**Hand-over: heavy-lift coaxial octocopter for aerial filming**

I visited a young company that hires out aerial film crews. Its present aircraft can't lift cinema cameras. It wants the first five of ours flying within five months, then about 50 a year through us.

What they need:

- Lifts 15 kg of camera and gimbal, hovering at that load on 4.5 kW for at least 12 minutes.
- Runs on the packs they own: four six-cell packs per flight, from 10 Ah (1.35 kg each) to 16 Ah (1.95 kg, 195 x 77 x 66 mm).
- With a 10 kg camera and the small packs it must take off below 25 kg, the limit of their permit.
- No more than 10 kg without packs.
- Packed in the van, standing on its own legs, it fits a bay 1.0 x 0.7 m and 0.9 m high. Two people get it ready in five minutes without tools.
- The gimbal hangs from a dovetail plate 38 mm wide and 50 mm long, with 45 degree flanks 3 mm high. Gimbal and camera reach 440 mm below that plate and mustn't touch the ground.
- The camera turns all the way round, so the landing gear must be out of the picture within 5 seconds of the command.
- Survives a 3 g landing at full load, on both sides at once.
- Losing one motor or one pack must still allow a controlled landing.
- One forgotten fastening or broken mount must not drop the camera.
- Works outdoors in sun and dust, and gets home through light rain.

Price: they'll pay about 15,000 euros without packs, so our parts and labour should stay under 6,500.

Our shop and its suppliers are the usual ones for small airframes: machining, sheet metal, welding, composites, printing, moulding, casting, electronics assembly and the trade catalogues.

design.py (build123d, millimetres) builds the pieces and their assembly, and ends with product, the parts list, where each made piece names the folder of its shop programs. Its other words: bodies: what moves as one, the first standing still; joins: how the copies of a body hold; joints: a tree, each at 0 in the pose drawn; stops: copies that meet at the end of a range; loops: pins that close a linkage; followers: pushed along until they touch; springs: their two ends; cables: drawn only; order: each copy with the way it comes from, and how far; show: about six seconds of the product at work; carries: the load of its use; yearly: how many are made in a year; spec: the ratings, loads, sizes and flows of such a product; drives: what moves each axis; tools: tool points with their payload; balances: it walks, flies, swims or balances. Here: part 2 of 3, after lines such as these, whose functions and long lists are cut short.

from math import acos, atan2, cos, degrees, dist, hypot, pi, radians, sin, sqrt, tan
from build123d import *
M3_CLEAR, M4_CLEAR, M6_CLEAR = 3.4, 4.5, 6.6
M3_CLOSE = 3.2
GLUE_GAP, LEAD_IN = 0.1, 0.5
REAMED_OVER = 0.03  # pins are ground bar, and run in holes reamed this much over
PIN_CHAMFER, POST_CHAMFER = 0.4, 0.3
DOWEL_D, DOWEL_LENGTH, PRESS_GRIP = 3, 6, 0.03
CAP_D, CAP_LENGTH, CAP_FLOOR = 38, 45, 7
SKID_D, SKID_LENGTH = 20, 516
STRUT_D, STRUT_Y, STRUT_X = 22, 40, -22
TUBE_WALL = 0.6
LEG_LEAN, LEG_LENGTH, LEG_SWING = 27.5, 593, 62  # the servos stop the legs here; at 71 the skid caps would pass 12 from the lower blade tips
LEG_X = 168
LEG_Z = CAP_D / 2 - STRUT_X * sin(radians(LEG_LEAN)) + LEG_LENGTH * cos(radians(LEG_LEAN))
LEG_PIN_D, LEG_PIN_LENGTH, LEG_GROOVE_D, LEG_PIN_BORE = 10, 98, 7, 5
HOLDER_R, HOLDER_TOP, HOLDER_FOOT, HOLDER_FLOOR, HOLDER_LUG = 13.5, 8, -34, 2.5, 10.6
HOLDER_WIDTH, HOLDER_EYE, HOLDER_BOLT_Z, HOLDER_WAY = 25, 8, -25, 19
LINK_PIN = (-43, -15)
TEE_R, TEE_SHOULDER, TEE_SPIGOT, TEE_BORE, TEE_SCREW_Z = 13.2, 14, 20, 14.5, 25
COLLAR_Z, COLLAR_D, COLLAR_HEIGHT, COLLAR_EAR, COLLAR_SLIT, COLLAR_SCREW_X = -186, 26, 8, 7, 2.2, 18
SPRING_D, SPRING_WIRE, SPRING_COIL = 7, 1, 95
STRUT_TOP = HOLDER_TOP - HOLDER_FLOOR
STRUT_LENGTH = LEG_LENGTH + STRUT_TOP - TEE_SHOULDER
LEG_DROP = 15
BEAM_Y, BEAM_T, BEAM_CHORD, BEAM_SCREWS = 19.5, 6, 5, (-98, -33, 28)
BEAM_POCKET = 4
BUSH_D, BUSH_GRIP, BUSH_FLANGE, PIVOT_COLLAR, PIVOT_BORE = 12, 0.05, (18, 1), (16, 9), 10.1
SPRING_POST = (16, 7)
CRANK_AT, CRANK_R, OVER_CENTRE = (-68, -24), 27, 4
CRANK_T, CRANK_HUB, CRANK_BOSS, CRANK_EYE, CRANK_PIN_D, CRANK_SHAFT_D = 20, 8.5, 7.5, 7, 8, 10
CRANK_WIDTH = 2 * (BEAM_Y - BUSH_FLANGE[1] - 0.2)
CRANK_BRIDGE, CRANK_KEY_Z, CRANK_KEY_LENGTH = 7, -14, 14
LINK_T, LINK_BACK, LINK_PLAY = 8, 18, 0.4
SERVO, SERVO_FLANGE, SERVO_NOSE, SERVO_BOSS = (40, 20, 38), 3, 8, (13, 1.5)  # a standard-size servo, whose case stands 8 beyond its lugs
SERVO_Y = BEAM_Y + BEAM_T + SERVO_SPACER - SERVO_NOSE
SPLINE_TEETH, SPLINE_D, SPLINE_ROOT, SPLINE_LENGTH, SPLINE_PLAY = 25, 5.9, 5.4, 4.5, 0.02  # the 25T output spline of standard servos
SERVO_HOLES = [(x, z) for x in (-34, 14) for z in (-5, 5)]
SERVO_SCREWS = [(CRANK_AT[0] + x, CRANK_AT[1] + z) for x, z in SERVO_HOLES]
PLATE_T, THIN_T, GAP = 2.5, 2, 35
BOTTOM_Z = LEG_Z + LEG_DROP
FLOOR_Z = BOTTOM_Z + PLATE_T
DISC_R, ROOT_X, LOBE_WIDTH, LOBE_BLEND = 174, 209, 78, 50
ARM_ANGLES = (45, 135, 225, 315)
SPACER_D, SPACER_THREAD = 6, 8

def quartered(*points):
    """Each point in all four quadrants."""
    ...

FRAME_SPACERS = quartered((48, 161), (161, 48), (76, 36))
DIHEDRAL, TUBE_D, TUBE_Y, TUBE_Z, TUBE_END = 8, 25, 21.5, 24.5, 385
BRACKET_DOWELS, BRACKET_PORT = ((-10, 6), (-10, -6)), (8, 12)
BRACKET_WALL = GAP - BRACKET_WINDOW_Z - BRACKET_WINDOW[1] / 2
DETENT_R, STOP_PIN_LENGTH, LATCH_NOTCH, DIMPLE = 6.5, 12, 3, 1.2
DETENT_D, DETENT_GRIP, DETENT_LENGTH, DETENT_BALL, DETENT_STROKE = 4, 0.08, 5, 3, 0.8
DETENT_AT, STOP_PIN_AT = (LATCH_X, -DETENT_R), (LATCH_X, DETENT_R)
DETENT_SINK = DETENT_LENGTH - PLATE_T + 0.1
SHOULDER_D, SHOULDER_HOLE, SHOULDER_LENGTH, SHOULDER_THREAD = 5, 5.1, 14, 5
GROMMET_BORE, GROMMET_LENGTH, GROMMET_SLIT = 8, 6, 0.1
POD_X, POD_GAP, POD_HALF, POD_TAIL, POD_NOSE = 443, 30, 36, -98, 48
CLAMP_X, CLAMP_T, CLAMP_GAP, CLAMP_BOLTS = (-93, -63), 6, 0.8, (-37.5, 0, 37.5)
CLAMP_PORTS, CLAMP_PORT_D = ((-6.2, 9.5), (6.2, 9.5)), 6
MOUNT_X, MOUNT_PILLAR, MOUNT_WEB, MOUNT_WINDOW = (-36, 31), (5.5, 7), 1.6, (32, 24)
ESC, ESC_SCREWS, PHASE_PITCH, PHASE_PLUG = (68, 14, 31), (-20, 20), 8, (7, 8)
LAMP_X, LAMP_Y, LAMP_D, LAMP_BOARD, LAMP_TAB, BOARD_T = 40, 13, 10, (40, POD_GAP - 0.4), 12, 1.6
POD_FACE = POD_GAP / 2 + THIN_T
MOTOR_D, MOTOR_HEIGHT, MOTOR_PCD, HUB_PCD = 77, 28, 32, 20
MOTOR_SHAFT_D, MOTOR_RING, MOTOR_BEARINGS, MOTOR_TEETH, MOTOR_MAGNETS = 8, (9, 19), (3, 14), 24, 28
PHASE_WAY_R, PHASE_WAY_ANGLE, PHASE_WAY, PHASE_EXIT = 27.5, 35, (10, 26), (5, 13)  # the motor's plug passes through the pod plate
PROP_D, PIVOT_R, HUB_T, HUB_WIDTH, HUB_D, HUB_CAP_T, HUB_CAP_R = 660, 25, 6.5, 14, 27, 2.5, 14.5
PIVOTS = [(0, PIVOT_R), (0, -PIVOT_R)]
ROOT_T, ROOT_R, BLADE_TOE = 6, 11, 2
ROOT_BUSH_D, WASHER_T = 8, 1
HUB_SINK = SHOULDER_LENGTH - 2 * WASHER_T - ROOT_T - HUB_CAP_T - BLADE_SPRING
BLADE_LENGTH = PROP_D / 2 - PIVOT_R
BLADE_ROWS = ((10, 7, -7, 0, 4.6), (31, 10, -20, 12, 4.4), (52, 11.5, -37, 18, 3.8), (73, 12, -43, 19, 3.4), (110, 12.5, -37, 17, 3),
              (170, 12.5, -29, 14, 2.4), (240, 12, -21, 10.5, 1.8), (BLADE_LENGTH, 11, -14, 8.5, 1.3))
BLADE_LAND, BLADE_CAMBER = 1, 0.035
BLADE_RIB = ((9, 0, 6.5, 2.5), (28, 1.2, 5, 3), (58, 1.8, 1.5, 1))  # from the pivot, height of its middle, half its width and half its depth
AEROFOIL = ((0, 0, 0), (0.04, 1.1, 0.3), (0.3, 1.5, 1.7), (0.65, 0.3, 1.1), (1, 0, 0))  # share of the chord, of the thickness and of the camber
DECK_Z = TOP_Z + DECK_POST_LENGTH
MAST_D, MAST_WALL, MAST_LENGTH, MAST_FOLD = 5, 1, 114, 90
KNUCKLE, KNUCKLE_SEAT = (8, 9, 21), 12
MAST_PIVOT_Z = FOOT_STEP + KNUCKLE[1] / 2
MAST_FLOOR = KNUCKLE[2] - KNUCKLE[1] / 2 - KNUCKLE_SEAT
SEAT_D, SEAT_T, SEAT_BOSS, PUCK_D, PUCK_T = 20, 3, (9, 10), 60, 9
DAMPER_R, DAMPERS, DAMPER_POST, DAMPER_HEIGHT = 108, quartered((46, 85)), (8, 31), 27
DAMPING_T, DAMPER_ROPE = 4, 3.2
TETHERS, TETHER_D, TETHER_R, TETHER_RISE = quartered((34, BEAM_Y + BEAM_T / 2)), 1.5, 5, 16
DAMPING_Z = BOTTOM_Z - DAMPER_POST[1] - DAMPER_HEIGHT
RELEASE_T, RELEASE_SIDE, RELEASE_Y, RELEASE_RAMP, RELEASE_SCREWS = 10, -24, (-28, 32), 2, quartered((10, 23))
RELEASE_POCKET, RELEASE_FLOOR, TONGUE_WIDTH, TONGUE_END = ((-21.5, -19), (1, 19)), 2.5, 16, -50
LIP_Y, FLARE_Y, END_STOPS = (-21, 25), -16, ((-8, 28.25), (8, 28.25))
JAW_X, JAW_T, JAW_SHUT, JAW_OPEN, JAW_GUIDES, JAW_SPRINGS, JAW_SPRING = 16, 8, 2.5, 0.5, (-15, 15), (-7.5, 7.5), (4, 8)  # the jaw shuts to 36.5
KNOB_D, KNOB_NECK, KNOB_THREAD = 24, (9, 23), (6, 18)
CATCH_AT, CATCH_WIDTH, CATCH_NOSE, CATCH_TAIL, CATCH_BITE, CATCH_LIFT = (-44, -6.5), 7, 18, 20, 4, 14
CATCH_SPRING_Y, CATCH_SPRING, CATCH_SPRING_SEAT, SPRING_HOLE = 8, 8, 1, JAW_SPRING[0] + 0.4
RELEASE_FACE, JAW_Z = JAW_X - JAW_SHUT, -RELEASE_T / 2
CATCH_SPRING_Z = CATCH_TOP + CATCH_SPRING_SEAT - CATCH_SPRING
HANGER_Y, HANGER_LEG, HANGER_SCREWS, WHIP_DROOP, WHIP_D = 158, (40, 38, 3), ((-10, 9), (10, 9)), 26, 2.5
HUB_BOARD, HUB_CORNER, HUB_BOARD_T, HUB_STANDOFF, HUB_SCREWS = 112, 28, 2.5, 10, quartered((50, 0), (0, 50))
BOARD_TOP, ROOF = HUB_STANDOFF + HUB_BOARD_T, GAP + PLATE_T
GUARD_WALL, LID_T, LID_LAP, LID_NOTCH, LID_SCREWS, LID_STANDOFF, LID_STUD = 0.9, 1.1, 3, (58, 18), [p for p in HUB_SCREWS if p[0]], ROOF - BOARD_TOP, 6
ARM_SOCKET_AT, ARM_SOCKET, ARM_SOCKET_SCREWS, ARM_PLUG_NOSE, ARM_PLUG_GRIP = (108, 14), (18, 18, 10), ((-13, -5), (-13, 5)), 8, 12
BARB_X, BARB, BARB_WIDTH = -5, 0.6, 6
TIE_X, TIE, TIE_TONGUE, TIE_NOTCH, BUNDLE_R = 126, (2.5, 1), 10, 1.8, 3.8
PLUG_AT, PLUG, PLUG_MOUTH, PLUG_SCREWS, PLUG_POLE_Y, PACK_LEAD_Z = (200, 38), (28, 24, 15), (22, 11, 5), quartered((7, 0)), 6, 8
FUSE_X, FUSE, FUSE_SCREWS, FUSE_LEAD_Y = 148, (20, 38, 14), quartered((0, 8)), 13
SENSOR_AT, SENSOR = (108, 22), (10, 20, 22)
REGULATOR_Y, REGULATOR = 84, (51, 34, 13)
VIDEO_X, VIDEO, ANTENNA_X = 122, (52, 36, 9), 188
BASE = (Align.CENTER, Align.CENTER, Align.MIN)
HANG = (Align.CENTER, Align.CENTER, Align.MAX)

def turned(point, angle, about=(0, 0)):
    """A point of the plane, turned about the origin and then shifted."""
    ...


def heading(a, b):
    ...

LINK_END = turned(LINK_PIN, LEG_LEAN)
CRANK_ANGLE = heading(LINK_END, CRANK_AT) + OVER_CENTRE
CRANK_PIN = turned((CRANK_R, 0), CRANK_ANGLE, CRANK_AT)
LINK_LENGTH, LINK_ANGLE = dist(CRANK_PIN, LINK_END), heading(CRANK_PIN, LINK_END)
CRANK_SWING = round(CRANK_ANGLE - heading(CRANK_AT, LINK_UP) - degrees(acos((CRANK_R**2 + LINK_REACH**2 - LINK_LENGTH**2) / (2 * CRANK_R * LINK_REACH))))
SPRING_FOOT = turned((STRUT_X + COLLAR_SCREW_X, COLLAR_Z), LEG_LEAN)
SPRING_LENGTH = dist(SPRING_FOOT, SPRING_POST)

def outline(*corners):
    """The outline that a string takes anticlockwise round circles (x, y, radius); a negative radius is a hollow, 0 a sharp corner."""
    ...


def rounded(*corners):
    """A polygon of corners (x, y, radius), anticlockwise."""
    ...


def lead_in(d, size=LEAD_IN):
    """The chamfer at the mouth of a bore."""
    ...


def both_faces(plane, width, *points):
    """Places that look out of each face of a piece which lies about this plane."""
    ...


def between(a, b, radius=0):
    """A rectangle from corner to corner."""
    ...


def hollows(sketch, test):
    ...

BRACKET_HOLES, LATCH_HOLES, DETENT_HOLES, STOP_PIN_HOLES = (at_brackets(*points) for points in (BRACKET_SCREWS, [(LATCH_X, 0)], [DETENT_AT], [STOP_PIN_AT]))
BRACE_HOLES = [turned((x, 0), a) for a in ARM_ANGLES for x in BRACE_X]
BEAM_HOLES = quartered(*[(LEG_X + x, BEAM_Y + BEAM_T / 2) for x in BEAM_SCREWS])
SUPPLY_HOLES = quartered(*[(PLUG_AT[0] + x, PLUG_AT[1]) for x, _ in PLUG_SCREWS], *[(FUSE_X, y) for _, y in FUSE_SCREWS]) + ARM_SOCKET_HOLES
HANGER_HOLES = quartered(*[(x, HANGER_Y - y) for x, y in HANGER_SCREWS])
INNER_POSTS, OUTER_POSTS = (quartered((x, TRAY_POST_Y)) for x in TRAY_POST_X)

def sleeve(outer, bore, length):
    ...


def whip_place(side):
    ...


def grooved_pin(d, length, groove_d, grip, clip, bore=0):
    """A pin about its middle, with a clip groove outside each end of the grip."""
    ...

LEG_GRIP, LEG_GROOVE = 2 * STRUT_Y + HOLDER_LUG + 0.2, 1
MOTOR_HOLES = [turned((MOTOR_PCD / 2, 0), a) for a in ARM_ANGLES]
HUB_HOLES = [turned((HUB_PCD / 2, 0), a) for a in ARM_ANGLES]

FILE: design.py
def make_tube_clamp():
    """Half a clamp for both tubes."""
    with BuildPart() as clamp:
        with BuildSketch(Plane.YZ):
            with Locations((0, CLAMP_GAP / 2)):
                Rectangle(2 * CLAMP_BOLTS[-1] + 7, (POD_GAP - CLAMP_GAP) / 2, align=(Align.CENTER, Align.MIN))
            with GridLocations(2 * TUBE_Y, 0, 2, 1):
                Circle(TUBE_D / 2, mode=Mode.SUBTRACT)
            with Locations(*CLAMP_PORTS):
                Circle(CLAMP_PORT_D / 2, mode=Mode.SUBTRACT)
        extrude(amount=CLAMP_T / 2, both=True)
        with Locations(*[(0, y) for y in CLAMP_BOLTS]):
            Hole(M3_CLOSE / 2)
    return clamp.part


def make_controller_mount():
    """The pod's side wall; the speed controller lies on its face y = 0."""
    with BuildPart() as mount:
        with BuildSketch() as sketch:
            with Locations(*[(x, -MOUNT_PILLAR[1] / 2) for x in MOUNT_X]):
                Rectangle(*MOUNT_PILLAR)
            with Locations((MOUNT_X[0], 0)):
                Rectangle(MOUNT_X[1] - MOUNT_X[0], MOUNT_WEB, align=(Align.MIN, Align.MAX))
        extrude(amount=POD_GAP / 2, both=True)
        with Locations(*[(x, -MOUNT_PILLAR[1] / 2) for x in MOUNT_X]):
            Hole(M3_CLOSE / 2)
        with Locations(*[Plane.XZ * Pos(x, 0) for x in ESC_SCREWS]):
            Hole(M3_CLEAR / 2)
        with BuildSketch(Plane.XZ):
            RectangleRounded(*MOUNT_WINDOW, 5)
        extrude(amount=MOUNT_WEB, mode=Mode.SUBTRACT)
    return mount.part


def make_speed_controller():
    with BuildPart() as esc:
        Box(*ESC, align=(Align.CENTER, Align.MIN, Align.CENTER))
        chamfer(esc.faces().sort_by(Axis.Y)[-1].edges(), 1.5)
        with Locations(*[(side * x, ESC[1]) for side in (1, -1) for x in range(15, 32, 4)]):
            Box(1.6, 3, ESC[2], mode=Mode.SUBTRACT)
        with Locations(*[Plane.XZ * Pos(x, 0) for x in ESC_SCREWS]):
            Hole(1.5, 6)
    return esc.part


def make_phase_plug():
    """Three poles in a row, keyed by the square one."""
    d, length = PHASE_PLUG
    with BuildPart() as plug:
        with BuildSketch(Plane.YZ):
            with GridLocations(0, PHASE_PITCH, 1, 3):
                Circle(d / 2)
            Rectangle(d - 2, 2 * PHASE_PITCH)
            with Locations((0, PHASE_PITCH)):
                RectangleRounded(d + 0.2, d + 0.2, 1)
        extrude(amount=length)
    return plug.part


def make_lamp_board():
    with BuildPart() as board:
        with BuildSketch():
            Rectangle(*LAMP_BOARD)
            Rectangle(LAMP_TAB, 2 * POD_FACE)
        extrude(amount=BOARD_T)
    return board.part


def make_lamp():
    with BuildPart() as lamp:
        Cylinder(LAMP_D / 2, 13, align=BASE)
        fillet(lamp.edges().sort_by(Axis.Z)[-1], LAMP_D / 2 - 0.5)
        Cylinder(LAMP_D / 2 + 0.5, 2, align=BASE)
    return lamp.part


# ---------------------------------------------------------------- motors and propellers
def spun(*corners):
    """A solid of revolution about z, from corners (r, z)."""
    with BuildPart() as solid:
        with BuildSketch(Plane.XZ):
            Polygon(*corners, align=None)
        revolve(axis=Axis.Z)
    return solid.part


def make_grommet():
    """Grips the leads at each end of an arm tube. It is slit, so that it goes round them after their plug has passed through the tube."""
    bore, rim = GROMMET_BORE / 2, TUBE_D / 2 - TUBE_WALL + 0.02
    with BuildPart() as grommet:
        add(spun((bore, 0), (rim, 0), (rim, 0.5 - GROMMET_LENGTH), (rim - 0.5, -GROMMET_LENGTH), (rim - 1.5, -GROMMET_LENGTH), (rim - 1.5, -1.5), (bore + 1.5, -1.5),
                 (bore + 1.5, -4), (bore, -4)))
        Box(TUBE_D, GROMMET_SLIT, GROMMET_LENGTH, align=(Align.MIN, Align.CENTER, Align.MAX), mode=Mode.SUBTRACT)
    return grommet.part


def make_motor_base():
    r = MOTOR_D / 2
    with BuildPart() as base:
        add(spun((7.5, 0), (r - 3, 0), (r, 2.5), (r, 8), (r - 2, 8), (r - 4, 2), (20, 2), (20, 6), (11, 6), (11, 19), (8, 19), (8, 14), (7, 14), (7, 8), (8, 8), (8, 3), (7.5, 3)))
        with Locations(*MOTOR_HOLES):
            Hole(2)
        with BuildSketch():  # the leads' way out
            with PolarLocations(PHASE_WAY_R, 1, PHASE_WAY_ANGLE):
                RectangleRounded(*PHASE_EXIT, 2)
        extrude(amount=MOTOR_RING[0], mode=Mode.SUBTRACT)
    return base.part


def make_motor_stator():
    with BuildPart() as stator:
        with BuildSketch(Plane.XY.offset(MOTOR_RING[0])):
            Circle(21)
            Circle(11, mode=Mode.SUBTRACT)
            with PolarLocations(26.5, MOTOR_TEETH):
                Rectangle(13, 5)
        extrude(amount=MOTOR_RING[1] - MOTOR_RING[0])
    return stator.part


def make_motor_bearing():
    with BuildPart() as bearing:  # 688, shielded
        add(spun((4.02, 0), (5.3, 0), (5.3, 0.4), (7, 0.4), (7, 0), (8, 0), (8, 5), (7, 5), (7, 4.6), (5.3, 4.6), (5.3, 5), (4.02, 5)))
    return bearing.part


def make_motor_ring():
    with BuildPart() as ring:
        with BuildSketch(Plane.XY.offset(MOTOR_RING[0])):
            Circle(MOTOR_D / 2)
            Circle(MOTOR_D / 2 - 2.2, mode=Mode.SUBTRACT)
            with PolarLocations(35.2, MOTOR_MAGNETS):
                Rectangle(3, 6)
        extrude(amount=MOTOR_RING[1] - MOTOR_RING[0])
    return ring.part


def make_motor_bell():
    r, shaft, rim = MOTOR_D / 2, MOTOR_SHAFT_D / 2, MOTOR_RING[1]
    with BuildPart() as bell:
        add(spun((0, 1), (5.2, 1), (5.2, 2.95), (shaft, 2.95), (shaft, rim + 0.05), (5.2, rim + 0.05), (5.2, 20), (14, 20), (15, 24.5), (r - 5, 23.5), (r - 2.2, rim),
                 (r, rim), (r, 23), (r - 4, 25), (15, 26), (14, MOTOR_HEIGHT), (shaft, MOTOR_HEIGHT), (shaft, MOTOR_HEIGHT + 3), (0, MOTOR_HEIGHT + 3)))
        with Locations(*HUB_HOLES):
            Hole(1.5)
    return bell.part


def make_hub():
    with BuildPart() as hub:
        with BuildSketch() as sketch:
            SlotCenterToCenter(2 * PIVOT_R, HUB_WIDTH, rotation=90)
            Circle(HUB_D / 2)
            fillet(hollows(sketch, lambda x, y: abs(hypot(x, y) - HUB_D / 2) < 0.01 and abs(y) > 1), 5)
        extrude(amount=HUB_T)
        Hole((MOTOR_SHAFT_D + REAMED_OVER) / 2)
        with Locations(*HUB_HOLES):
            Hole(M3_CLOSE / 2)
        with Locations(*[(x, y, HUB_T) for x, y in PIVOTS]):
            CounterBoreHole(2, (SHOULDER_D + REAMED_OVER) / 2, HUB_SINK)
    return hub.part


def make_hub_cap():
    """The hub's four screws go in through its window, so that a propeller is fitted whole."""
    corners = [(x, y, 3.3) for x, y in HUB_HOLES]
    with BuildPart() as cap:
        with BuildSketch():
            add(outline((0, -PIVOT_R, 7.5), (0, 0, HUB_CAP_R), (0, PIVOT_R, 7.5), (0, 0, HUB_CAP_R)))
            add(outline(corners[0], (0, 12, 5), *corners[1:3], (0, -12, 5), corners[3]), mode=Mode.SUBTRACT)
        extrude(amount=HUB_CAP_T)
        with Locations(*PIVOTS):
            Hole((SHOULDER_D + REAMED_OVER) / 2)
    return cap.part


def blade_rows(count=15):
    """The blade's sections at even steps."""
    rows = []
    for k in range(count):
        x = BLADE_ROWS[0][0] + (BLADE_LENGTH - BLADE_ROWS[0][0]) * k / (count - 1)
        a, b = next((a, b) for a, b in zip(BLADE_ROWS, BLADE_ROWS[1:]) if x <= b[0] + 1e-6)
        rows.append([u + (v - u) * (x - a[0]) / (b[0] - a[0]) for u, v in zip(a, b)])
    return rows


def blade_points(row, hand, side):
    """Control points (y, z) from the leading to the trailing edge: side 1 is the back, -1 the face, 0 the line between them."""
    _, lead, trail, pitch, thick = row
    points = []
    for along, full, arch in AEROFOIL:
        y = lead + (trail - lead) * along
        camber = BLADE_CAMBER * (lead - trail) * arch * min(pitch / 8, 1)
        depth = BLADE_LAND + (thick - BLADE_LAND) * full
        points.append((hand * y, y * tan(radians(pitch)) + camber + side * depth / 2))
    return points


def blade(hand):
    """Along x from its pivot; hand 1 turns anticlockwise seen from above."""
    with BuildPart() as part:
        for row in blade_rows():
            back, face = blade_points(row, hand, 1), blade_points(row, hand, -1)
            with BuildSketch(Plane.YZ.offset(row[0])):
                with BuildLine():
                    Bezier(*back)
                    Line(back[-1], face[-1])
                    Bezier(*face[::-1])
                    Line(face[0], back[0])
                make_face()
        loft()
        for x, z, *half in BLADE_RIB:
            with BuildSketch(Plane.YZ.offset(x)):
                with Locations((0, z)):
                    Ellipse(*half)
        loft()
        with BuildSketch():
            add(outline((0, 0, ROOT_R), (12, 0, 8.5)))
        extrude(amount=ROOT_T / 2, both=True)
        Hole((ROOT_BUSH_D - PRESS_GRIP) / 2)
    return part.part


def make_blade_ccw():
    return blade(1)


def make_blade_cw():
    return blade(-1)


# ---------------------------------------------------------------- legs
BEAM_BUSHES = [(side * (LEG_X + x), y) for x, y in ((0, 0), CRANK_AT) for side in (1, -1)]
BEAM_POSTS = [(side * (LEG_X + SPRING_POST[0]), SPRING_POST[1]) for side in (1, -1)]
BEAM_HOLLOW = ((-41, -4.5, 3.5), (-9, -7.5, 3.5), (-9, 11.5, 3.5), (-28, 11.5, 3.5), (-28, 3, 0), (-41, 3, 3.5))


def make_leg_beam():
    """Runs from leg to leg, so that the plates needn't bear the legs' spread. Drawn flat, y up, with one servo's threads at +x."""
    foot = CRANK_AT[1] - 10
    low, high = foot + BEAM_CHORD, LEG_DROP - BEAM_CHORD
    with BuildPart() as beam:
        with BuildSketch():
            with Locations((LEG_X, 0)):
                add(rounded((-LEG_X, foot, 0), (CRANK_AT[0] + 19, foot, 4), (-40, -7, 8), (5, -12, 10), (33, 5, 3), (33, LEG_DROP, 0), (-LEG_X, LEG_DROP, 0)))
                add(rounded((-97, low, 3.5), (-79, low, 3.5), (-79, -12, 3.5), (-52, -12, 3.5), (-42, high, 3.5), (-92, high, 3.5), (-97, -8, 3.5)), mode=Mode.SUBTRACT)
                with Locations((-20, 3)):
                    SlotOverall(16, 11, mode=Mode.SUBTRACT)
            with Locations((BEAM_CHORD / 2, low)):
                RectangleRounded(59, high - low, 6, align=(Align.MIN, Align.MIN), mode=Mode.SUBTRACT)
            mirror(about=Plane.YZ)
        extrude(amount=BEAM_T / 2, both=True)
        with BuildSketch(Plane.XY.offset(BEAM_T / 2)):
            with Locations((LEG_X, 0)):
                add(rounded(*BEAM_HOLLOW))
            mirror(about=Plane.YZ)
        extrude(amount=-BEAM_POCKET, mode=Mode.SUBTRACT)
        with Locations(*[Pos(side * LEG_X, LEG_DROP) * Rot(-90, 0, 0) for side in (1, -1)]):
            Hole((DOWEL_D - PRESS_GRIP) / 2, DOWEL_LENGTH - PLATE_T + 1)
        with Locations(*BEAM_BUSHES):
            Hole(BUSH_D / 2)
        with Locations(*BEAM_POSTS):
            Hole(2)
        with Locations(*[(LEG_X + x, y) for x, y in SERVO_SCREWS]):
            Hole(1.5)
        with Locations(*[Pos(side * (LEG_X + x), LEG_DROP) * Rot(-90, 0, 0) for x in BEAM_SCREWS for side in (1, -1)]):
            Hole(1.5, SPACER_THREAD)
    return beam.part


def collared_bush(collar, bore):
    with BuildPart() as bush:
        Cylinder((BUSH_D + BUSH_GRIP) / 2, BEAM_T, align=HANG)
        chamfer(bush.edges().sort_by(Axis.Z)[0], PIN_CHAMFER)
        Cylinder(collar[0] / 2, collar[1], align=BASE)
        Hole(bore / 2)
    return bush.part


def make_flanged_bush():
    return collared_bush(BUSH_FLANGE, CRANK_SHAFT_D + 0.06)


def make_pivot_bush():
    """Its long collar spaces the strut holder from the beam."""
    return collared_bush(PIVOT_COLLAR, PIVOT_BORE)


def make_strut_holder():
    near, far = STRUT_X + HOLDER_R, STRUT_X - HOLDER_R
    with BuildPart() as holder:
        with BuildSketch(Plane.XY.offset(HOLDER_FOOT)) as section:
            with Locations((STRUT_X, 0)):
                Circle(HOLDER_R)
                Rectangle(70, HOLDER_WIDTH, mode=Mode.INTERSECT)
                Rectangle(62, HOLDER_LUG)
            fillet(hollows(section, lambda x, y: abs(abs(y) - HOLDER_LUG / 2) < 0.01 and far < x < near), 5)
        extrude(amount=HOLDER_EYE - HOLDER_FOOT)
        with BuildSketch(Plane.XZ):
            add(outline((far, HOLDER_FOOT, 0), (near, HOLDER_FOOT, 0), (near + 6, -20, -6), (0, 0, HOLDER_EYE), (far, HOLDER_TOP, 0), (*LINK_PIN, HOLDER_EYE)))
            with Locations((0, 0), LINK_PIN):
                Circle((LEG_PIN_D + REAMED_OVER) / 2, mode=Mode.SUBTRACT)
            with Locations((STRUT_X, HOLDER_BOLT_Z)):
                Circle(M3_CLOSE / 2, mode=Mode.SUBTRACT)
        extrude(amount=HOLDER_WIDTH, both=True, mode=Mode.INTERSECT)
        with Locations(Pos(STRUT_X, 0, HOLDER_FOOT) * Rot(180, 0, 0)):
            CounterBoreHole(HOLDER_WAY / 2, (STRUT_D + GLUE_GAP) / 2, STRUT_TOP - HOLDER_FOOT)
            add(lead_in(STRUT_D + GLUE_GAP), mode=Mode.SUBTRACT)
    return holder.part


def make_leg_pin():
    return grooved_pin(LEG_PIN_D, LEG_PIN_LENGTH, LEG_GROOVE_D, LEG_GRIP, LEG_GROOVE, LEG_PIN_BORE)


def make_link_pin():
    """Hardened steel: the link pulls at its middle with 1 kN for each g of a landing, which bends it with 215 MPa."""
    return grooved_pin(LEG_PIN_D, LEG_PIN_LENGTH, LEG_GROOVE_D, LEG_GRIP, LEG_GROOVE, LEG_PIN_BORE)


def make_crank():
    """A fork in one piece. Its cheeks are bridged under the shaft; over it the slot is open, for the link."""
    bore, eye = CRANK_SHAFT_D + REAMED_OVER, CRANK_PIN_D - PRESS_GRIP
    with BuildPart() as crank:
        with BuildSketch():
            add(outline((0, 0, CRANK_HUB), (CRANK_R, 0, CRANK_EYE)))
        extrude(amount=CRANK_T / 2, both=True)
        Cylinder(CRANK_BOSS, CRANK_WIDTH)
        Hole(bore / 2)
        with Locations((CRANK_R, 0)):
            Hole(eye / 2)
        with Locations(*both_faces(Plane.XY, CRANK_WIDTH, (0, 0))):
            add(lead_in(bore), mode=Mode.SUBTRACT)
        with Locations(*both_faces(Plane.XY, CRANK_T, (CRANK_R, 0))):
            add(lead_in(eye), mode=Mode.SUBTRACT)
        with BuildSketch():
            add(between((-CRANK_R, -CRANK_R), (CRANK_BRIDGE, 0)))
            add(between((CRANK_BRIDGE, -CRANK_R), (2 * CRANK_R, CRANK_R)))
        extrude(amount=(LINK_T + LINK_PLAY) / 2, both=True, mode=Mode.SUBTRACT)
        with Locations(Plane.XZ * Pos(0, CRANK_KEY_Z)):
            Hole(DOWEL_D / 2)
    return crank.part


CRANK_SHAFT_LENGTH = 2 * (BEAM_Y + BEAM_T)


def spline(grow=0):
    """The corners of the servo's spline."""
    return [turned((((SPLINE_D, SPLINE_ROOT)[k % 2] + grow) / 2, 0), k * 180 / SPLINE_TEETH) for k in range(2 * SPLINE_TEETH)]


def make_crank_shaft():
    """Splined to the servo, and cross-pinned to the crank."""
    with BuildPart() as shaft:
        Cylinder(CRANK_SHAFT_D / 2, CRANK_SHAFT_LENGTH)
        chamfer(shaft.edges().filter_by(GeomType.CIRCLE), PIN_CHAMFER)
        Hole(SPLINE_ROOT / 2)
        with BuildSketch(Plane.XY.offset(CRANK_SHAFT_LENGTH / 2)):
            Polygon(*spline(SPLINE_PLAY), align=None)
        extrude(amount=-SPLINE_LENGTH, mode=Mode.SUBTRACT)
        with Locations(Plane.XZ * Pos(0, CRANK_KEY_Z)):
            Hole(DOWEL_D / 2)
    return shaft.part


def make_link():
    """Arches over the crank shaft, and lies on it when the leg is locked down."""
    x, y = turned((CRANK_AT[0] - CRANK_PIN[0], CRANK_AT[1] - CRANK_PIN[1]), -LINK_ANGLE)
    with BuildPart() as link:
        with BuildSketch():
            add(outline((0, 0, 7.5), (x, y, -CRANK_SHAFT_D / 2 - 0.02), (LINK_LENGTH, 0, HOLDER_EYE + 1), (x, y, LINK_BACK)))
        extrude(amount=LINK_T / 2, both=True)
        Hole((CRANK_PIN_D + REAMED_OVER) / 2)
        with Locations((LINK_LENGTH, 0)):
            Hole(BUSH_D / 2)
    return link.part


def make_servo_case():
    with BuildPart() as case:
        with BuildSketch():
            with Locations((-10, 0)):
                RectangleRounded(*SERVO[:2], 2)
        extrude(amount=SERVO[2])
        Cylinder(SERVO_BOSS[0] / 2, SERVO_BOSS[1], align=HANG)
        with Locations((-10, 0, SERVO_NOSE)):
            Box(SERVO[0] + 16, SERVO[1], SERVO_FLANGE, align=BASE)
        with Locations(*SERVO_HOLES):
            Hole(M3_CLEAR / 2)
        with Locations((0, 0, -SERVO_BOSS[1])):
            Cylinder(SPLINE_D / 2 + 0.07, 10, align=BASE, mode=Mode.SUBTRACT)
    return case.part


def make_servo_output():
    with BuildPart() as output:
        with Locations((0, 0, -SERVO_BOSS[1])):
            Cylinder(SPLINE_D / 2 + 0.05, 10, align=BASE)
        with BuildSketch(Plane.XY.offset(-SERVO_BOSS[1])):
            Polygon(*spline(), align=None)
        extrude(amount=-SPLINE_LENGTH)
    return output.part


def make_strut():
    with BuildPart() as strut:
        Cylinder(STRUT_D / 2, STRUT_LENGTH, align=BASE)
        Hole(STRUT_D / 2 - TUBE_WALL)
        with Locations(Plane.XZ * Pos(0, STRUT_LENGTH - STRUT_TOP + HOLDER_BOLT_Z)):
            Hole(M3_CLOSE / 2)
        with Locations(Plane.YZ.offset(STRUT_D / 2) * Pos(0, TEE_SCREW_Z - TEE_SHOULDER)):
            Hole(M3_CLOSE / 2, 3)
    return strut.part


TEE_SPIGOT_D = STRUT_D - 2 * TUBE_WALL - GLUE_GAP


def make_tee():
    """An eye for the skid, on a spigot that goes into the strut."""
    with BuildPart() as tee:
        with BuildSketch(Plane.XZ):
            add(outline((0, 0, TEE_R), (STRUT_D / 2, TEE_SHOULDER, 0), (-STRUT_D / 2, TEE_SHOULDER, 0)))
            Circle((SKID_D + GLUE_GAP) / 2, mode=Mode.SUBTRACT)
        extrude(amount=STRUT_D / 2, both=True)
        with Locations((0, 0, TEE_SHOULDER)):
            Cylinder(TEE_SPIGOT_D / 2, TEE_SPIGOT, align=BASE)
        Cylinder(TEE_BORE / 2, TEE_SHOULDER + TEE_SPIGOT, align=BASE, mode=Mode.SUBTRACT)
        chamfer(tee.edges().group_by(Axis.Z)[-1].sort_by(SortBy.RADIUS)[-1], LEAD_IN)
        with Locations(*[Plane.YZ.offset(TEE_R) * Pos(0, z) for z in (0, TEE_SCREW_Z)]):
            Hole(1.5, TEE_R)
    return tee.part


def make_skid():
    with BuildPart() as skid:
        Cylinder(SKID_D / 2, SKID_LENGTH)
        Hole(SKID_D / 2 - TUBE_WALL)
        with Locations(*[Plane.YZ.offset(SKID_D / 2) * Pos(0, side * STRUT_Y) for side in (1, -1)]):
            Hole(M3_CLOSE / 2, 3)
    return skid.part


def make_skid_cap():
    with BuildPart() as cap:
        with BuildSketch(Plane.XZ):
            mouth = CAP_FLOOR - CAP_LENGTH
            add(rounded((0, 0, 0), (SKID_D / 2, 0, 0), (SKID_D / 2, mouth, 1), (CAP_D / 2 - 1, mouth, 4), (CAP_D / 2, mouth / 2, 0), (CAP_D / 2 - 1, CAP_FLOOR, 4), (0, CAP_FLOOR, 0)))
        revolve(axis=Axis.Z)
    return cap.part


def make_spring_collar():
    with BuildPart() as collar:
        with BuildSketch() as sketch:
            Circle(COLLAR_D / 2)
            Rectangle(COLLAR_SCREW_X + 4, COLLAR_EAR, align=(Align.MIN, Align.CENTER))
            fillet(hollows(sketch, lambda x, y: 0 < x < COLLAR_D / 2), 3.5)
            Circle(STRUT_D / 2, mode=Mode.SUBTRACT)
            Rectangle(COLLAR_D, COLLAR_SLIT, align=(Align.MIN, Align.CENTER), mode=Mode.SUBTRACT)
        extrude(amount=COLLAR_HEIGHT / 2, both=True)
        with Locations(Plane.XZ * Pos(COLLAR_SCREW_X, 0)):
            Hole(M3_CLOSE / 2)
    return collar.part


def make_leg_spring():
    """From the eye on the collar's screw to the eye on the beam's; the upper hook is a long wire."""
    wire = SPRING_WIRE / 2
    with BuildPart() as spring:
        add(spun((0, 2), (wire, 2), (wire, 6), (SPRING_D / 2, 9), (SPRING_D / 2, 9 + SPRING_COIL), (wire, 12 + SPRING_COIL), (wire, SPRING_LENGTH - 2.5), (0, SPRING_LENGTH - 2.5),
                 (0, 10 + SPRING_COIL), (SPRING_D / 2 - SPRING_WIRE, 8 + SPRING_COIL), (SPRING_D / 2 - SPRING_WIRE, 10), (0, 8)))
        for z, pin in ((0, 3), (SPRING_LENGTH, 4)):
            with BuildSketch(Plane.XZ):
                with Locations((0, z)):
                    Circle(pin / 2 + SPRING_WIRE)
                    Circle(pin / 2 + 0.02, mode=Mode.SUBTRACT)
            extrude(amount=wire + 0.1, both=True)
    return spring.part


# ---------------------------------------------------------------- bought electronics
def case(length, width, height, radius=3):
    with BuildPart() as box:
        with BuildSketch():
            RectangleRounded(length, width, radius)
        extrude(amount=height)
        chamfer(box.edges().group_by(Axis.Z)[-1], min(1, radius / 2))
    return box.part


def make_flight_controller():
    with BuildPart() as unit:
        add(case(64, 42, 19))
        with Locations(*[(x, side * 21, 9) for x in (-20, -7, 7, 20) for side in (1, -1)]):
            Box(10, 6, 6, mode=Mode.SUBTRACT)
    return unit.part


def make_flight_camera():
    with BuildPart() as camera:
        add(case(22, 22, 14, 2))
        Cylinder(7, 24, align=BASE)
    return camera.part


def make_status_lamp():
    with BuildPart() as lamp:
        add(case(25, 25, 8))
        with Locations((0, 0, 8)):
            Box(13, 13, 1, align=HANG, mode=Mode.SUBTRACT)
    return lamp.part


def keyed(width, height):
    """The section of a plug: two cut corners let it in only one way. In every socket they mark the minus pole, at -y; plus is at +y."""
    with BuildSketch() as section:
        Rectangle(width, height)
        chamfer(section.vertices().group_by(Axis.X)[0], height / 3)
    return section.sketch


def make_pack_socket():
    mouth = Plane.YZ.offset(PLUG[0] / 2) * Pos(0, PACK_LEAD_Z)
    with BuildPart() as plug:
        add(case(*PLUG, 0.5))
        with BuildSketch(mouth):
            add(keyed(*PLUG_MOUTH[:2]))
        extrude(amount=-PLUG_MOUTH[2], mode=Mode.SUBTRACT)
        with Locations(*[mouth * Pos(side * PLUG_POLE_Y, 0) for side in (1, -1)]):
            Hole(4, PLUG_MOUTH[2] + 14)
        with Locations(*PLUG_SCREWS):
            Cylinder(1.5, 5, align=BASE, mode=Mode.SUBTRACT)
    return plug.part


ARM_SOCKET_MOUTH = Plane.YZ * Pos(0, ARM_SOCKET[2] / 2)


def make_arm_socket():
    top = ARM_SOCKET[2]
    with BuildPart() as socket:
        Box(*ARM_SOCKET, align=(Align.MAX, Align.CENTER, Align.MIN))
        with BuildSketch(ARM_SOCKET_MOUTH):
            add(keyed(ARM_SOCKET[1] - 3.9, top - 3.9))
        extrude(amount=-ARM_PLUG_NOSE, mode=Mode.SUBTRACT)
        with BuildSketch(Plane.XZ):
            Polygon((BARB_X, top), (BARB_X + 3, top), (BARB_X, top + BARB), align=None)
        extrude(amount=BARB_WIDTH / 2, both=True)
        with Locations(*ARM_SOCKET_SCREWS):
            Cylinder(1.5, 5, align=BASE, mode=Mode.SUBTRACT)
    return socket.part


def make_arm_plug():
    """Its latch snaps behind the socket's barb; a finger on the latch's tail lifts it."""
    top, hook = ARM_SOCKET[2], BARB_X - 0.05
    under = top + BARB + 0.1
    with BuildPart() as plug:
        for wall, length in ((2, -ARM_PLUG_NOSE), (1, ARM_PLUG_GRIP)):
            with BuildSketch(ARM_SOCKET_MOUTH):
                add(keyed(ARM_SOCKET[1] - 2 * wall, top - 2 * wall))
            extrude(amount=length)
        with BuildSketch(Plane.XZ):
            add(between((-ARM_PLUG_NOSE, under), (ARM_PLUG_GRIP, under + 1)))
            add(between((5, top - 1), (6, under)))
            Polygon((-ARM_PLUG_NOSE, under), (hook - 1, top + 0.05), (hook, top + 0.05), (hook, under), align=None)
        extrude(amount=BARB_WIDTH / 2, both=True)
    return plug.part


def make_cable_tie():
    """Round a plug's leads and the notches of the tongue under them."""
    neck = TIE_TONGUE / 2 - sqrt(TIE_NOTCH**2 - (TIE[0] / 2)**2)
    with BuildPart() as tie:
        with BuildSketch(Plane.YZ):
            for grow, mode in ((TIE[1], Mode.ADD), (0.02, Mode.SUBTRACT)):
                add(outline((-neck, -PLATE_T, grow), (neck, -PLATE_T, grow), (0, BUNDLE_R, BUNDLE_R + grow)), mode=mode)
        extrude(amount=TIE[0] / 2, both=True)
        with Locations((0, 0, -PLATE_T - TIE[1] / 2)):
            Box(4.5, 4.5, 3.5, align=HANG)
    return tie.part

def make_pack_fuse():
    with BuildPart() as holder:
        add(case(*FUSE))
        with Locations(*FUSE_SCREWS):
            Cylinder(1.5, 5, align=BASE, mode=Mode.SUBTRACT)
    return holder.part


def make_current_sensor():
    with BuildPart() as sensor:
        add(case(*SENSOR, 1))
        with Locations(Plane.YZ * Pos(0, SENSOR[2] / 2)):
            Hole(4)
    return sensor.part


def make_whip():
    with BuildPart() as whip:
        Cylinder(WHIP_D / 2, 85, align=BASE)
    return whip.part


VIDEO_Y, VIDEO_Z = -TUBE_Y + 7, -TUBE_D / 2 - VIDEO[2]


def make_video_antenna():
    """A stiff coaxial stalk that rises between the tubes to its dome."""
    reach = ANTENNA_X - VIDEO_X - VIDEO[0] / 2
    top = VIDEO[2] / 2 + TUBE_D - 2
    with BuildPart() as antenna:
        with BuildLine(Plane.XZ) as stalk:
            FilletPolyline((0, 0), (reach, 0), (reach, top), radius=18)
        with BuildSketch(Plane.YZ):
            Circle(1.8)
        sweep(path=stalk.line)
        with Locations((reach, 0, top - 1)):
            Cylinder(11, 12, align=BASE)
        fillet(antenna.edges().group_by(Axis.Z)[-1], 3)
    return antenna.part


def make_video_strap():
    corners = ((VIDEO_Y - VIDEO[1] / 2, VIDEO_Z), (VIDEO_Y + VIDEO[1] / 2, VIDEO_Z), (VIDEO_Y + VIDEO[1] / 2, -TUBE_D / 2))
    with BuildPart() as strap:
        with BuildSketch(Plane.YZ):
            for grow, mode in ((1.2, Mode.ADD), (0.02, Mode.SUBTRACT)):
                add(outline(*[(y, z, grow) for y, z in corners], (-TUBE_Y, 0, TUBE_D / 2 + grow)), mode=mode)
        extrude(amount=5, both=True)
    return strap.part


# ---------------------------------------------------------------- standard parts
def screw(d, length, head_d, head_h, key, dome=False):
    with BuildPart() as part:
        if dome:
            with BuildSketch(Plane.XZ):
                with BuildLine():
                    Polyline((0.4 * head_d / 2, head_h), (0, head_h), (0, 0), (head_d / 2, 0), (head_d / 2, 0.15 * head_h))
                    RadiusArc((head_d / 2, 0.15 * head_h), (0.4 * head_d / 2, head_h), -0.6 * head_d)
                make_face()
            revolve(axis=Axis.Z)
        else:
            Cylinder(head_d / 2, head_h, align=BASE)
        Cylinder(d / 2, length, align=HANG)
        with BuildSketch(Plane.XY.offset(head_h)):
            RegularPolygon(key / 2, 6, major_radius=False)
        extrude(amount=-0.6 * head_h, mode=Mode.SUBTRACT)
    return part.part


def make_button_screw(d, length):
    return screw(d, length, 1.9 * d, 0.55 * d, {3: 2, 4: 2.5}[d], dome=True)


def make_cap_screw(d, length):
    return screw(d, length, {3: 5.5, 4: 7}[d], d, {3: 2.5, 4: 3}[d])


def make_tapping_screw():
    return screw(2.9, 9.5, 5.5, 2.4, 1.8, dome=True)


def make_shoulder_screw():
    with BuildPart() as part:
        add(screw(SHOULDER_D, SHOULDER_LENGTH, 9, 3, 3))
        Cylinder(2, SHOULDER_LENGTH + SHOULDER_THREAD, align=HANG)
    return part.part


def make_thumb_screw():
    with BuildPart() as part:  # DIN 464
        add(spun((0, -12), (1.5, -12), (1.5, 0), (3, 0), (3, 5), (6, 5), (6, 7.5), (0, 7.5)))
    return part.part


def hexagon(across, bore, height):
    with BuildPart() as nut:
        with BuildSketch():
            RegularPolygon(across / 2, 6, major_radius=False)
            Circle(bore / 2, mode=Mode.SUBTRACT)
        extrude(amount=height)
    return nut.part


def make_lid_standoff():
    with BuildPart() as standoff:
        add(hexagon(5.5, 3, LID_STANDOFF))
        with Locations((0, 0, LID_STANDOFF - SPACER_THREAD)):
            Cylinder(1.5, LID_STANDOFF - SPACER_THREAD + LID_STUD, align=HANG)
    return standoff.part


def make_lock_nut():
    with BuildPart() as nut:
        add(hexagon(5.5, 3, 2.4))
        add(sleeve(5.2, 3, 4))
    return nut.part


def make_e_clip(groove, outside, thick):
    with BuildPart() as clip:
        with BuildSketch():
            Circle(outside / 2)
            Circle(groove / 2, mode=Mode.SUBTRACT)
            Rectangle(outside, 0.84 * groove, align=(Align.MIN, Align.CENTER), mode=Mode.SUBTRACT)
        extrude(amount=thick)
    return clip.part


def make_dowel(d, length):
    with BuildPart() as dowel:
        Cylinder(d / 2, length, align=BASE)
        chamfer(dowel.edges().filter_by(GeomType.CIRCLE), POST_CHAMFER)
    return dowel.part


# ---------------------------------------------------------------- where each copy stands, and how it gets there
PLACES, BODIES, JOINS, JOINTS, STOPS, LOOPS, DRIVES, SPRINGS, FOLLOWERS, CABLES, ORDER = {}, {"frame": []}, [], [], [], [], [], [], [], [], []
UP, DOWN, X, Y, BACK, AFT = (0, 0, 1), (0, 0, -1), (1, 0, 0), (0, 1, 0), (-1, 0, 0), (0, -1, 0)
FLIP, TO_X, TO_Y, TO_MINUS_Y = Rot(180, 0, 0), Rot(0, 90, 0), Rot(-90, 0, 0), Rot(90, 0, 0)
WORLD = Location()


def spot(place, point=(0, 0, 0)):
    return [round(v, 3) for v in (place * Pos(*point)).position]


def way(place, direction=UP):
    return [round(v, 5) for v in ((place * Pos(*direction)).position - place.position).normalized()]


def put(piece, place, body="frame"):
    PLACES.setdefault(piece, []).append(place)
    BODIES.setdefault(body, []).append(f"{piece}-{len(PLACES[piece])}")
    return BODIES[body][-1]


def step(steps, names, direction=None, travel=60):
    steps.append({"put": names, "from": direction, "travel": travel} if direction else {"put": names})
    return names


def fit(steps, piece, places, body="frame", come=None, travel=60):
    """Copies that go in together, all along the first one's z unless another way is given."""
    return step(steps, [put(piece, p, body) for p in places], come or way(places[0]), travel)


def start(piece, place, body="frame"):
    """The first copy of a group that is built aside, and the group's steps."""
    name = put(piece, place, body)
    return name, [{"put": [name]}]


def bring(steps, name, group, direction, travel=80):
    steps.append({"group": name, "steps": group})
    step(steps, ["@" + name], direction, travel)


def over(place, points, z=0, turn=WORLD):
    return [place * Pos(x, y, z) * turn for x, y in points]


def join(kind, a, *others):
    JOINS.extend([a, b, kind] for b in others)


def hinge(name, on, place, direction=UP, **more):
    JOINTS.append({"name": name, "type": "hinge", "on": on, "moves": name, "at": spot(place), "axis": way(place, direction), **more})


def cable(d, colours, *points):
    """A core for each colour, side by side. Points are (body, frame, point, direction)."""
    line, cores = [], colours.split()
    before = Vector(way(points[0][1], points[0][3]))
    across = before.cross(Vector(way(points[0][1], X if abs(before.Z) > 0.5 else UP))).normalized()
    for body, place, point, direction in points:
        along = Vector(way(place, direction))
        across -= (before + along) * across.dot(along) / (1 + before.dot(along))
        line.append((body, Vector(spot(place, point)), across, way(place, direction)))
        before = along
    for k, colour in enumerate(cores):
        shift = d * (k - (len(cores) - 1) / 2)
        CABLES.append({"d": d, "finish": f"{colour} rubber", "through": [[body, spot(WORLD, at + side * shift), along] for body, at, side, along in line]})


def slide(name, on, place, direction=UP, **more):
    JOINTS.append({"name": name, "type": "slide", "on": on, "moves": name, "at": spot(place), "axis": way(place, direction), **more})


def clips(steps, piece, pin, grip, body):
    for turn in (WORLD, FLIP):
        place = pin * turn * Pos(0, 0, grip / 2 + 0.02)
        fit(steps, piece, [place], body, way(place, (-1, 0, 0)), 15)


def root_of(angle):
    return Rot(0, 0, angle) * Pos(ROOT_X, 0, FLOOR_Z)


def tubes_of(angle):
    return root_of(angle) * Pos(0, 0, TUBE_Z) * Rot(0, -DIHEDRAL, 0)


def lay_bracket(name, place):
    """Two dowels place it on the bottom plate; the latch's stop pin places the top plate on it."""
    bracket, group = start("Hinge bracket", place)
    join("press", bracket, *fit(group, "Dowel", over(place, BRACKET_DOWELS, -PLATE_T), come=DOWN, travel=15))
    join("press", bracket, *fit(group, "Stop pin", [place * Pos(*STOP_PIN_AT, GAP - BRACKET_WALL)], travel=15))
    seat = place * Pos(*DETENT_AT, GAP + PLATE_T + DIMPLE - DETENT_BALL / 2 / sin(radians(45)))
    cup, _ = step(group, [put("Detent body", place * Pos(*DETENT_AT, GAP - DETENT_SINK)), put("Detent ball", seat, f"{name} detent")], UP, 15)
    join("press", bracket, cup)
    slide(f"{name} detent", "frame", seat, range=[-DETENT_STROKE, 0])
    bring(ORDER, f"{name} bracket", group, UP)


def lay_floor():
    """The bottom plate and all that stands on it."""
    plate = step(ORDER, [put("Bottom plate", Pos(0, 0, BOTTOM_Z))])[0]
    for corner, angle in zip(CORNERS, ARM_ANGLES):
        for side, s in SIDES:
            lay_bracket(f"{corner} {side}", root_of(angle) * Pos(0, s * TUBE_Y))
    fit(ORDER, "Spacer", over(WORLD, FRAME_SPACERS, FLOOR_Z))
    fit(ORDER, "Brace", [Rot(0, 0, a) * Pos(0, 0, FLOOR_Z) * TO_MINUS_Y for a in ARM_ANGLES], come=UP)
    fit(ORDER, "Tray post", over(WORLD, OUTER_POSTS, FLOOR_Z))
    fit(ORDER, "Screw M3x8", over(WORLD, BRACKET_HOLES + FRAME_SPACERS + BRACE_HOLES + OUTER_POSTS, BOTTOM_Z, FLIP))
    fit(ORDER, "Board standoff", over(WORLD, HUB_SCREWS, FLOOR_Z))
    fit(ORDER, "Screw M3x6", over(WORLD, HUB_SCREWS, BOTTOM_Z, FLIP))
    join("glue", plate, *fit(ORDER, "Board pan", [Pos(0, 0, FLOOR_Z)]))
    # The board comes with its heavy leads soldered on at the bench, and then varnished on both faces, joints and all; they end in the pack and arm sockets
    fit(ORDER, "Power board", [Pos(0, 0, FLOOR_Z + HUB_STANDOFF)])
    fit(ORDER, "Screw M3x6", over(WORLD, [p for p in HUB_SCREWS if p not in LID_SCREWS], FLOOR_Z + BOARD_TOP))
    fit(ORDER, "Lid standoff", over(WORLD, LID_SCREWS, FLOOR_Z + BOARD_TOP))
    tail, nose = (Rot(0, 0, a) * Pos(0, -HANGER_Y, BOTTOM_Z) for a in (0, 180))
    hangers = fit(ORDER, "Hanger", [tail, nose], come=DOWN)
    fit(ORDER, "Tapping screw", over(WORLD, HANGER_HOLES, FLOOR_Z))
    join("glue", hangers[0], *fit(ORDER, "Status lamp", [tail * Pos(0, 0, -22) * TO_MINUS_Y]))
    join("glue", hangers[1], *fit(ORDER, "Flight camera", [nose * Pos(0, 0, -22) * TO_MINUS_Y]))
    for side in (1, -1):
        join("glue", hangers[0], *fit(ORDER, "Receiver whip", [tail * whip_place(side)], travel=20))
    join("glue", plate, *fit(ORDER, "Regulator", over(WORLD, quartered((0, REGULATOR_Y)), FLOOR_Z)))
    join("glue", plate, *fit(ORDER, "Servo regulator", [Pos(0, 125, FLOOR_Z)]))
    join("glue", plate, *fit(ORDER, "Receiver", [Pos(0, -125, FLOOR_Z)]))
    join("glue", plate, *fit(ORDER, "Current sensor", [Pos(side * SENSOR_AT[0], SENSOR_AT[1], FLOOR_Z) for side in (1, -1)]))
    fit(ORDER, "Pack socket", [Pos(x, y, FLOOR_Z) * Rot(0, 0, 0 if x > 0 else 180) for x, y in quartered(PLUG_AT)])
    fit(ORDER, "Pack fuse", over(WORLD, quartered((FUSE_X, 0)), FLOOR_Z))
    fit(ORDER, "Arm socket", [Rot(0, 0, a) * Pos(ARM_SOCKET_AT[0], s * ARM_SOCKET_AT[1], FLOOR_Z) for a in ARM_ANGLES for _, s in SIDES])
    fit(ORDER, "Screw M3x6", over(WORLD, SUPPLY_HOLES, BOTTOM_Z, FLIP))


def lay_beams():
    """The collars face the strut holders at the pivots, and the flanges the cranks. Two dowels place each beam, one of them in a slot."""
    for name, angle in (("rear", 0), ("front", 180)):
        middle = Rot(0, 0, angle) * Pos(0, 0, LEG_Z) * TO_MINUS_Y * Pos(0, 0, BEAM_Y + BEAM_T / 2)
        beam, group = start("Leg beam", middle)
        join("press", beam, *fit(group, "Pivot bush", over(middle, BEAM_BUSHES[:2], BEAM_T / 2), travel=15))
        join("press", beam, *fit(group, "Flanged bush", over(middle, BEAM_BUSHES[2:], -BEAM_T / 2, FLIP), travel=15))
        join("press", beam, *fit(group, "Dowel", over(middle, quartered((LEG_X, 0)), 0, Pos(0, LEG_DROP + PLATE_T - DOWEL_LENGTH) * TO_Y), travel=15))
        bring(ORDER, f"{name} beam", group, DOWN)
    fit(ORDER, "Screw M3x8", over(WORLD, BEAM_HOLES, FLOOR_Z))


def lay_leg(side, angle):
    leg, crank, link = f"{side} leg", f"{side} crank", f"{side} link"
    pivot = Rot(0, 0, angle) * Pos(LEG_X, 0, LEG_Z)
    flat = pivot * TO_MINUS_Y
    strut_frame = pivot * Rot(0, -LEG_LEAN, 0)
    crank_frame = flat * Pos(*CRANK_AT) * Rot(0, 0, CRANK_ANGLE)
    crank_pin = crank_frame * Pos(CRANK_R, 0)
    face = BEAM_Y + BEAM_T

    arch, group = start("Link", flat * Pos(*CRANK_PIN) * Rot(0, 0, LINK_ANGLE), link)
    join("press", arch, *fit(group, "Link bush", [flat * Pos(*LINK_END, -LINK_T / 2)], link, travel=15))
    fork = fit(group, "Crank", [crank_frame], crank, way(crank_frame, Y), 35)[0]
    join("press", fork, *fit(group, "Crank pin", [crank_pin * Pos(0, 0, -CRANK_T / 2)], crank, travel=25))
    bring(ORDER, f"{side} toggle", group, DOWN)
    shaft = fit(ORDER, "Crank shaft", [crank_frame], crank)[0]
    join("press", *fit(ORDER, "Spring pin", [crank_frame * Pos(0, -CRANK_KEY_LENGTH / 2, CRANK_KEY_Z) * TO_Y], crank, travel=20), fork, shaft)
    servo_face = flat * Pos(*CRANK_AT, SERVO_Y)
    fit(ORDER, "Servo spacer", over(flat, SERVO_SCREWS, face), travel=15)
    servo = step(ORDER, [put("Servo case", servo_face), put("Servo output", crank_frame * Pos(0, 0, SERVO_Y), crank)], way(flat), 30)
    fit(ORDER, "Screw M3x18", over(servo_face, SERVO_HOLES, SERVO_NOSE + SERVO_FLANGE), travel=45)

    axis = [(STRUT_X, s * STRUT_Y) for s in (1, -1)]
    foot = strut_frame * Pos(STRUT_X, 0, -LEG_LENGTH)
    skid, group = start("Skid", foot * TO_Y, leg)
    tees = [fit(group, "Tee", [foot * Pos(0, y)], leg, way(foot, (0, y, 0)), SKID_LENGTH / 2)[0] for _, y in axis]
    join("glue", skid, *tees)
    for turn in (TO_Y, TO_MINUS_Y):
        join("glue", skid, *fit(group, "Skid cap", [foot * turn * Pos(0, 0, SKID_LENGTH / 2)], leg))
    struts = fit(group, "Strut", over(strut_frame, axis, TEE_SHOULDER - LEG_LENGTH), leg)
    fit(group, "Screw M3x4", [foot * Pos(x, y, z) * TO_X for _, y in axis for x, z in ((TEE_R, 0), (STRUT_D / 2, TEE_SCREW_Z))], leg)
    collars = fit(group, "Spring collar", over(strut_frame, axis, COLLAR_Z), leg, travel=-COLLAR_Z + 20)
    holders = fit(group, "Strut holder", [strut_frame * Pos(0, y) for _, y in axis], leg)
    for strut, tee, collar, holder in zip(struts, tees, collars, holders):
        join("glue", strut, tee, holder)
        join("clamp", strut, collar)
    sides = [(s, TO_Y if s > 0 else TO_MINUS_Y) for s in (1, -1)]
    for s, turn in sides:
        bolt = strut_frame * Pos(STRUT_X, s * STRUT_Y, HOLDER_BOLT_Z) * turn
        fit(group, "Screw M3x30", [bolt * Pos(0, 0, HOLDER_WIDTH / 2)], leg)
        fit(group, "Lock nut", [bolt * FLIP * Pos(0, 0, HOLDER_WIDTH / 2)], leg, travel=10)
    bring(ORDER, leg + " set", group, way(strut_frame, DOWN))
    for piece, at in (("Leg pin", (0, 0)), ("Link pin", LINK_END)):
        pin = flat * Pos(*at) * Rot(0, 0, 120)
        fit(ORDER, piece, [pin], leg, travel=LEG_PIN_LENGTH + 10)
        clips(ORDER, "Leg clip", pin * Rot(0, 0, 0 if at == (0, 0) else -60), LEG_GRIP, leg)

    for s, turn in sides:
        hook = pivot * Pos(SPRING_FOOT[0], s * STRUT_Y, SPRING_FOOT[1])
        post = pivot * Pos(SPRING_POST[0], 0, SPRING_POST[1]) * turn
        spring = fit(ORDER, "Leg spring", [hook * Rot(0, 90 - heading(SPRING_FOOT, SPRING_POST), 0)], leg, way(strut_frame, (1, 0, -0.5)), 30)[0]
        fit(ORDER, "Jam nut", [post * Pos(0, 0, face)], come=way(pivot, (1, 0, -0.3)), travel=30)
        fit(ORDER, "Cap screw M4x20", [post * Pos(0, 0, STRUT_Y + 1)], travel=30)
        fit(ORDER, "Screw M3x12", [hook * turn * Pos(0, 0, COLLAR_EAR / 2)], leg, travel=20)
        fit(ORDER, "Lock nut", [hook * turn * FLIP * Pos(0, 0, COLLAR_EAR / 2)], leg, travel=10)
        SPRINGS.append({"copy": spring, "from": [leg, spot(hook)], "to": ["frame", spot(post, (0, 0, STRUT_Y))]})

    hinge(crank, "frame", crank_frame, DOWN, range=[0, CRANK_SWING])
    hinge(link, crank, crank_pin)
    hinge(leg, "frame", flat, range=[-0.2, LEG_SWING + 0.2])
    LOOPS.append({"between": [link, leg], "at": spot(flat, (*LINK_END, 0)), "axis": way(flat)})
    STOPS.append({"joint": crank, "at": 0, "between": [arch, shaft]})
    DRIVES.append({"joint": crank, "by": servo, "rated": 2, "peak": 4, "speed": 45})


def lay_clamp(steps, release):
    """The gimbal's clamp. With the knob slack or lost, the plate stays shut in between the lips, the end stops and the safety catch."""
    def across(x, y):
        return release * Pos(x, y, JAW_Z) * TO_X

    body, group = start("Quick release", release)
    fit(group, "Cap screw M3x8", over(release, END_STOPS, -RELEASE_T, FLIP))
    pivot = release * Pos(0, *CATCH_AT)
    perch = pivot * Pos(0, CATCH_SPRING_Y, CATCH_SPRING_Z)
    spring = fit(group, "Catch spring", [perch], come=DOWN, travel=20)[0]
    catch = fit(group, "Safety catch", [pivot], "safety catch", DOWN, 20)[0]
    join("press", body, *fit(group, "Catch pin", [pivot * TO_X * Pos(0, 0, -TONGUE_WIDTH / 2)], travel=25))
    hinge("safety catch", "frame", pivot, X, range=[0, CATCH_LIFT])
    STOPS.extend({"joint": "safety catch", "at": at, "between": [catch, body]} for at in (0, CATCH_LIFT))
    SPRINGS.append({"copy": spring, "from": ["safety catch", spot(perch)], "to": ["frame", spot(perch, (0, 0, CATCH_SPRING))]})
    floor = RELEASE_FACE - JAW_SPRING[1]
    springs = fit(group, "Jaw spring", [across(floor, y) for y in JAW_SPRINGS], travel=15)
    jaw = fit(group, "Clamp jaw", [release], "jaw", X, 20)[0]
    guides = fit(group, "Shoulder screw", [across(JAW_X + JAW_T + JAW_OPEN, y) for y in JAW_GUIDES], travel=25)
    seat = across(JAW_X + JAW_T, 0)
    knob = fit(group, "Clamp knob", [seat], "clamp knob", travel=25)[0]
    bring(steps, "clamp", group, DOWN)
    JOINTS.append({"name": "clamp knob", "type": "screw", "on": "frame", "moves": "clamp knob", "at": spot(seat), "axis": way(seat), "pitch": 1,
                   "range": [-360 * JAW_SHUT, 360 * (KNOB_THREAD[1] - JAW_T)], "comes_out": True})
    slide("jaw", "frame", seat, range=[-JAW_SHUT, JAW_OPEN])
    FOLLOWERS.append({"joint": "jaw", "between": [jaw, knob], "toward": 1})
    STOPS.extend({"joint": "jaw", "at": at, "between": [jaw, other]} for at, other in ((-JAW_SHUT, body), (JAW_OPEN, guides[0])))
    SPRINGS.extend({"copy": spring, "from": ["frame", spot(across(floor, y))], "to": ["jaw", spot(across(JAW_X, y))]} for spring, y in zip(springs, JAW_SPRINGS))


def lay_damping():
    isolators = over(WORLD, DAMPERS, DAMPING_Z)
    plate, group = start("Damping plate", Pos(0, 0, DAMPING_Z - DAMPING_T))
    lay_clamp(group, Pos(0, 0, DAMPING_Z - DAMPING_T))
    fit(group, "Screw M3x8", over(WORLD, RELEASE_SCREWS, DAMPING_Z))
    fit(group, "Isolator", isolators)
    fit(group, "Screw M4x8", over(WORLD, DAMPERS, DAMPING_Z - DAMPING_T, FLIP))
    fit(group, "Damper post", over(WORLD, DAMPERS, DAMPING_Z + DAMPER_HEIGHT))
    bring(ORDER, "damping mount", group, DOWN)
    fit(ORDER, "Cap screw M4x40", over(WORLD, DAMPERS, FLOOR_Z))
    for x, y in TETHERS:
        tether = put("Tether", Pos(x, y, DAMPING_Z))
        ORDER.append({"put": [tether], "in_place": "threaded"})
        join("linked", tether, plate, "Leg beam-1" if y < 0 else "Leg beam-2")


def mast_pivot(x, y):
    """The front mast folds forward, the other two aft."""
    return Pos(x, y, DECK_Z + THIN_T + MAST_PIVOT_Z) * Rot(0, 0, 0 if y > 0 else 180)


def lay_mast(name, foot, pivot):
    knuckle, group = start("Mast knuckle", pivot, name)
    mast = fit(group, "Mast", [pivot * Pos(0, 0, MAST_FLOOR)], name)[0]
    seat = fit(group, "Puck seat", [pivot * Pos(0, 0, MAST_FLOOR + MAST_LENGTH)], name)[0]
    join("glue", mast, knuckle, seat)
    join("glue", seat, *fit(group, "Puck", [pivot * Pos(0, 0, MAST_FLOOR + MAST_LENGTH + SEAT_T)], name))
    bring(ORDER, name + " set", group, UP)
    thumb = fit(ORDER, "Thumb screw", [PLACES["Mast foot"][foot] * Pos(KNUCKLE[0] / 2, 0, MAST_PIVOT_Z) * TO_X], travel=15)[0]
    hinge(name, "frame", pivot, BACK, range=[0, MAST_FOLD], holds_by=[thumb, knuckle])
    STOPS.extend({"joint": name, "at": at, "between": [knuckle, f"Mast foot-{foot + 1}"]} for at in (0, MAST_FOLD))
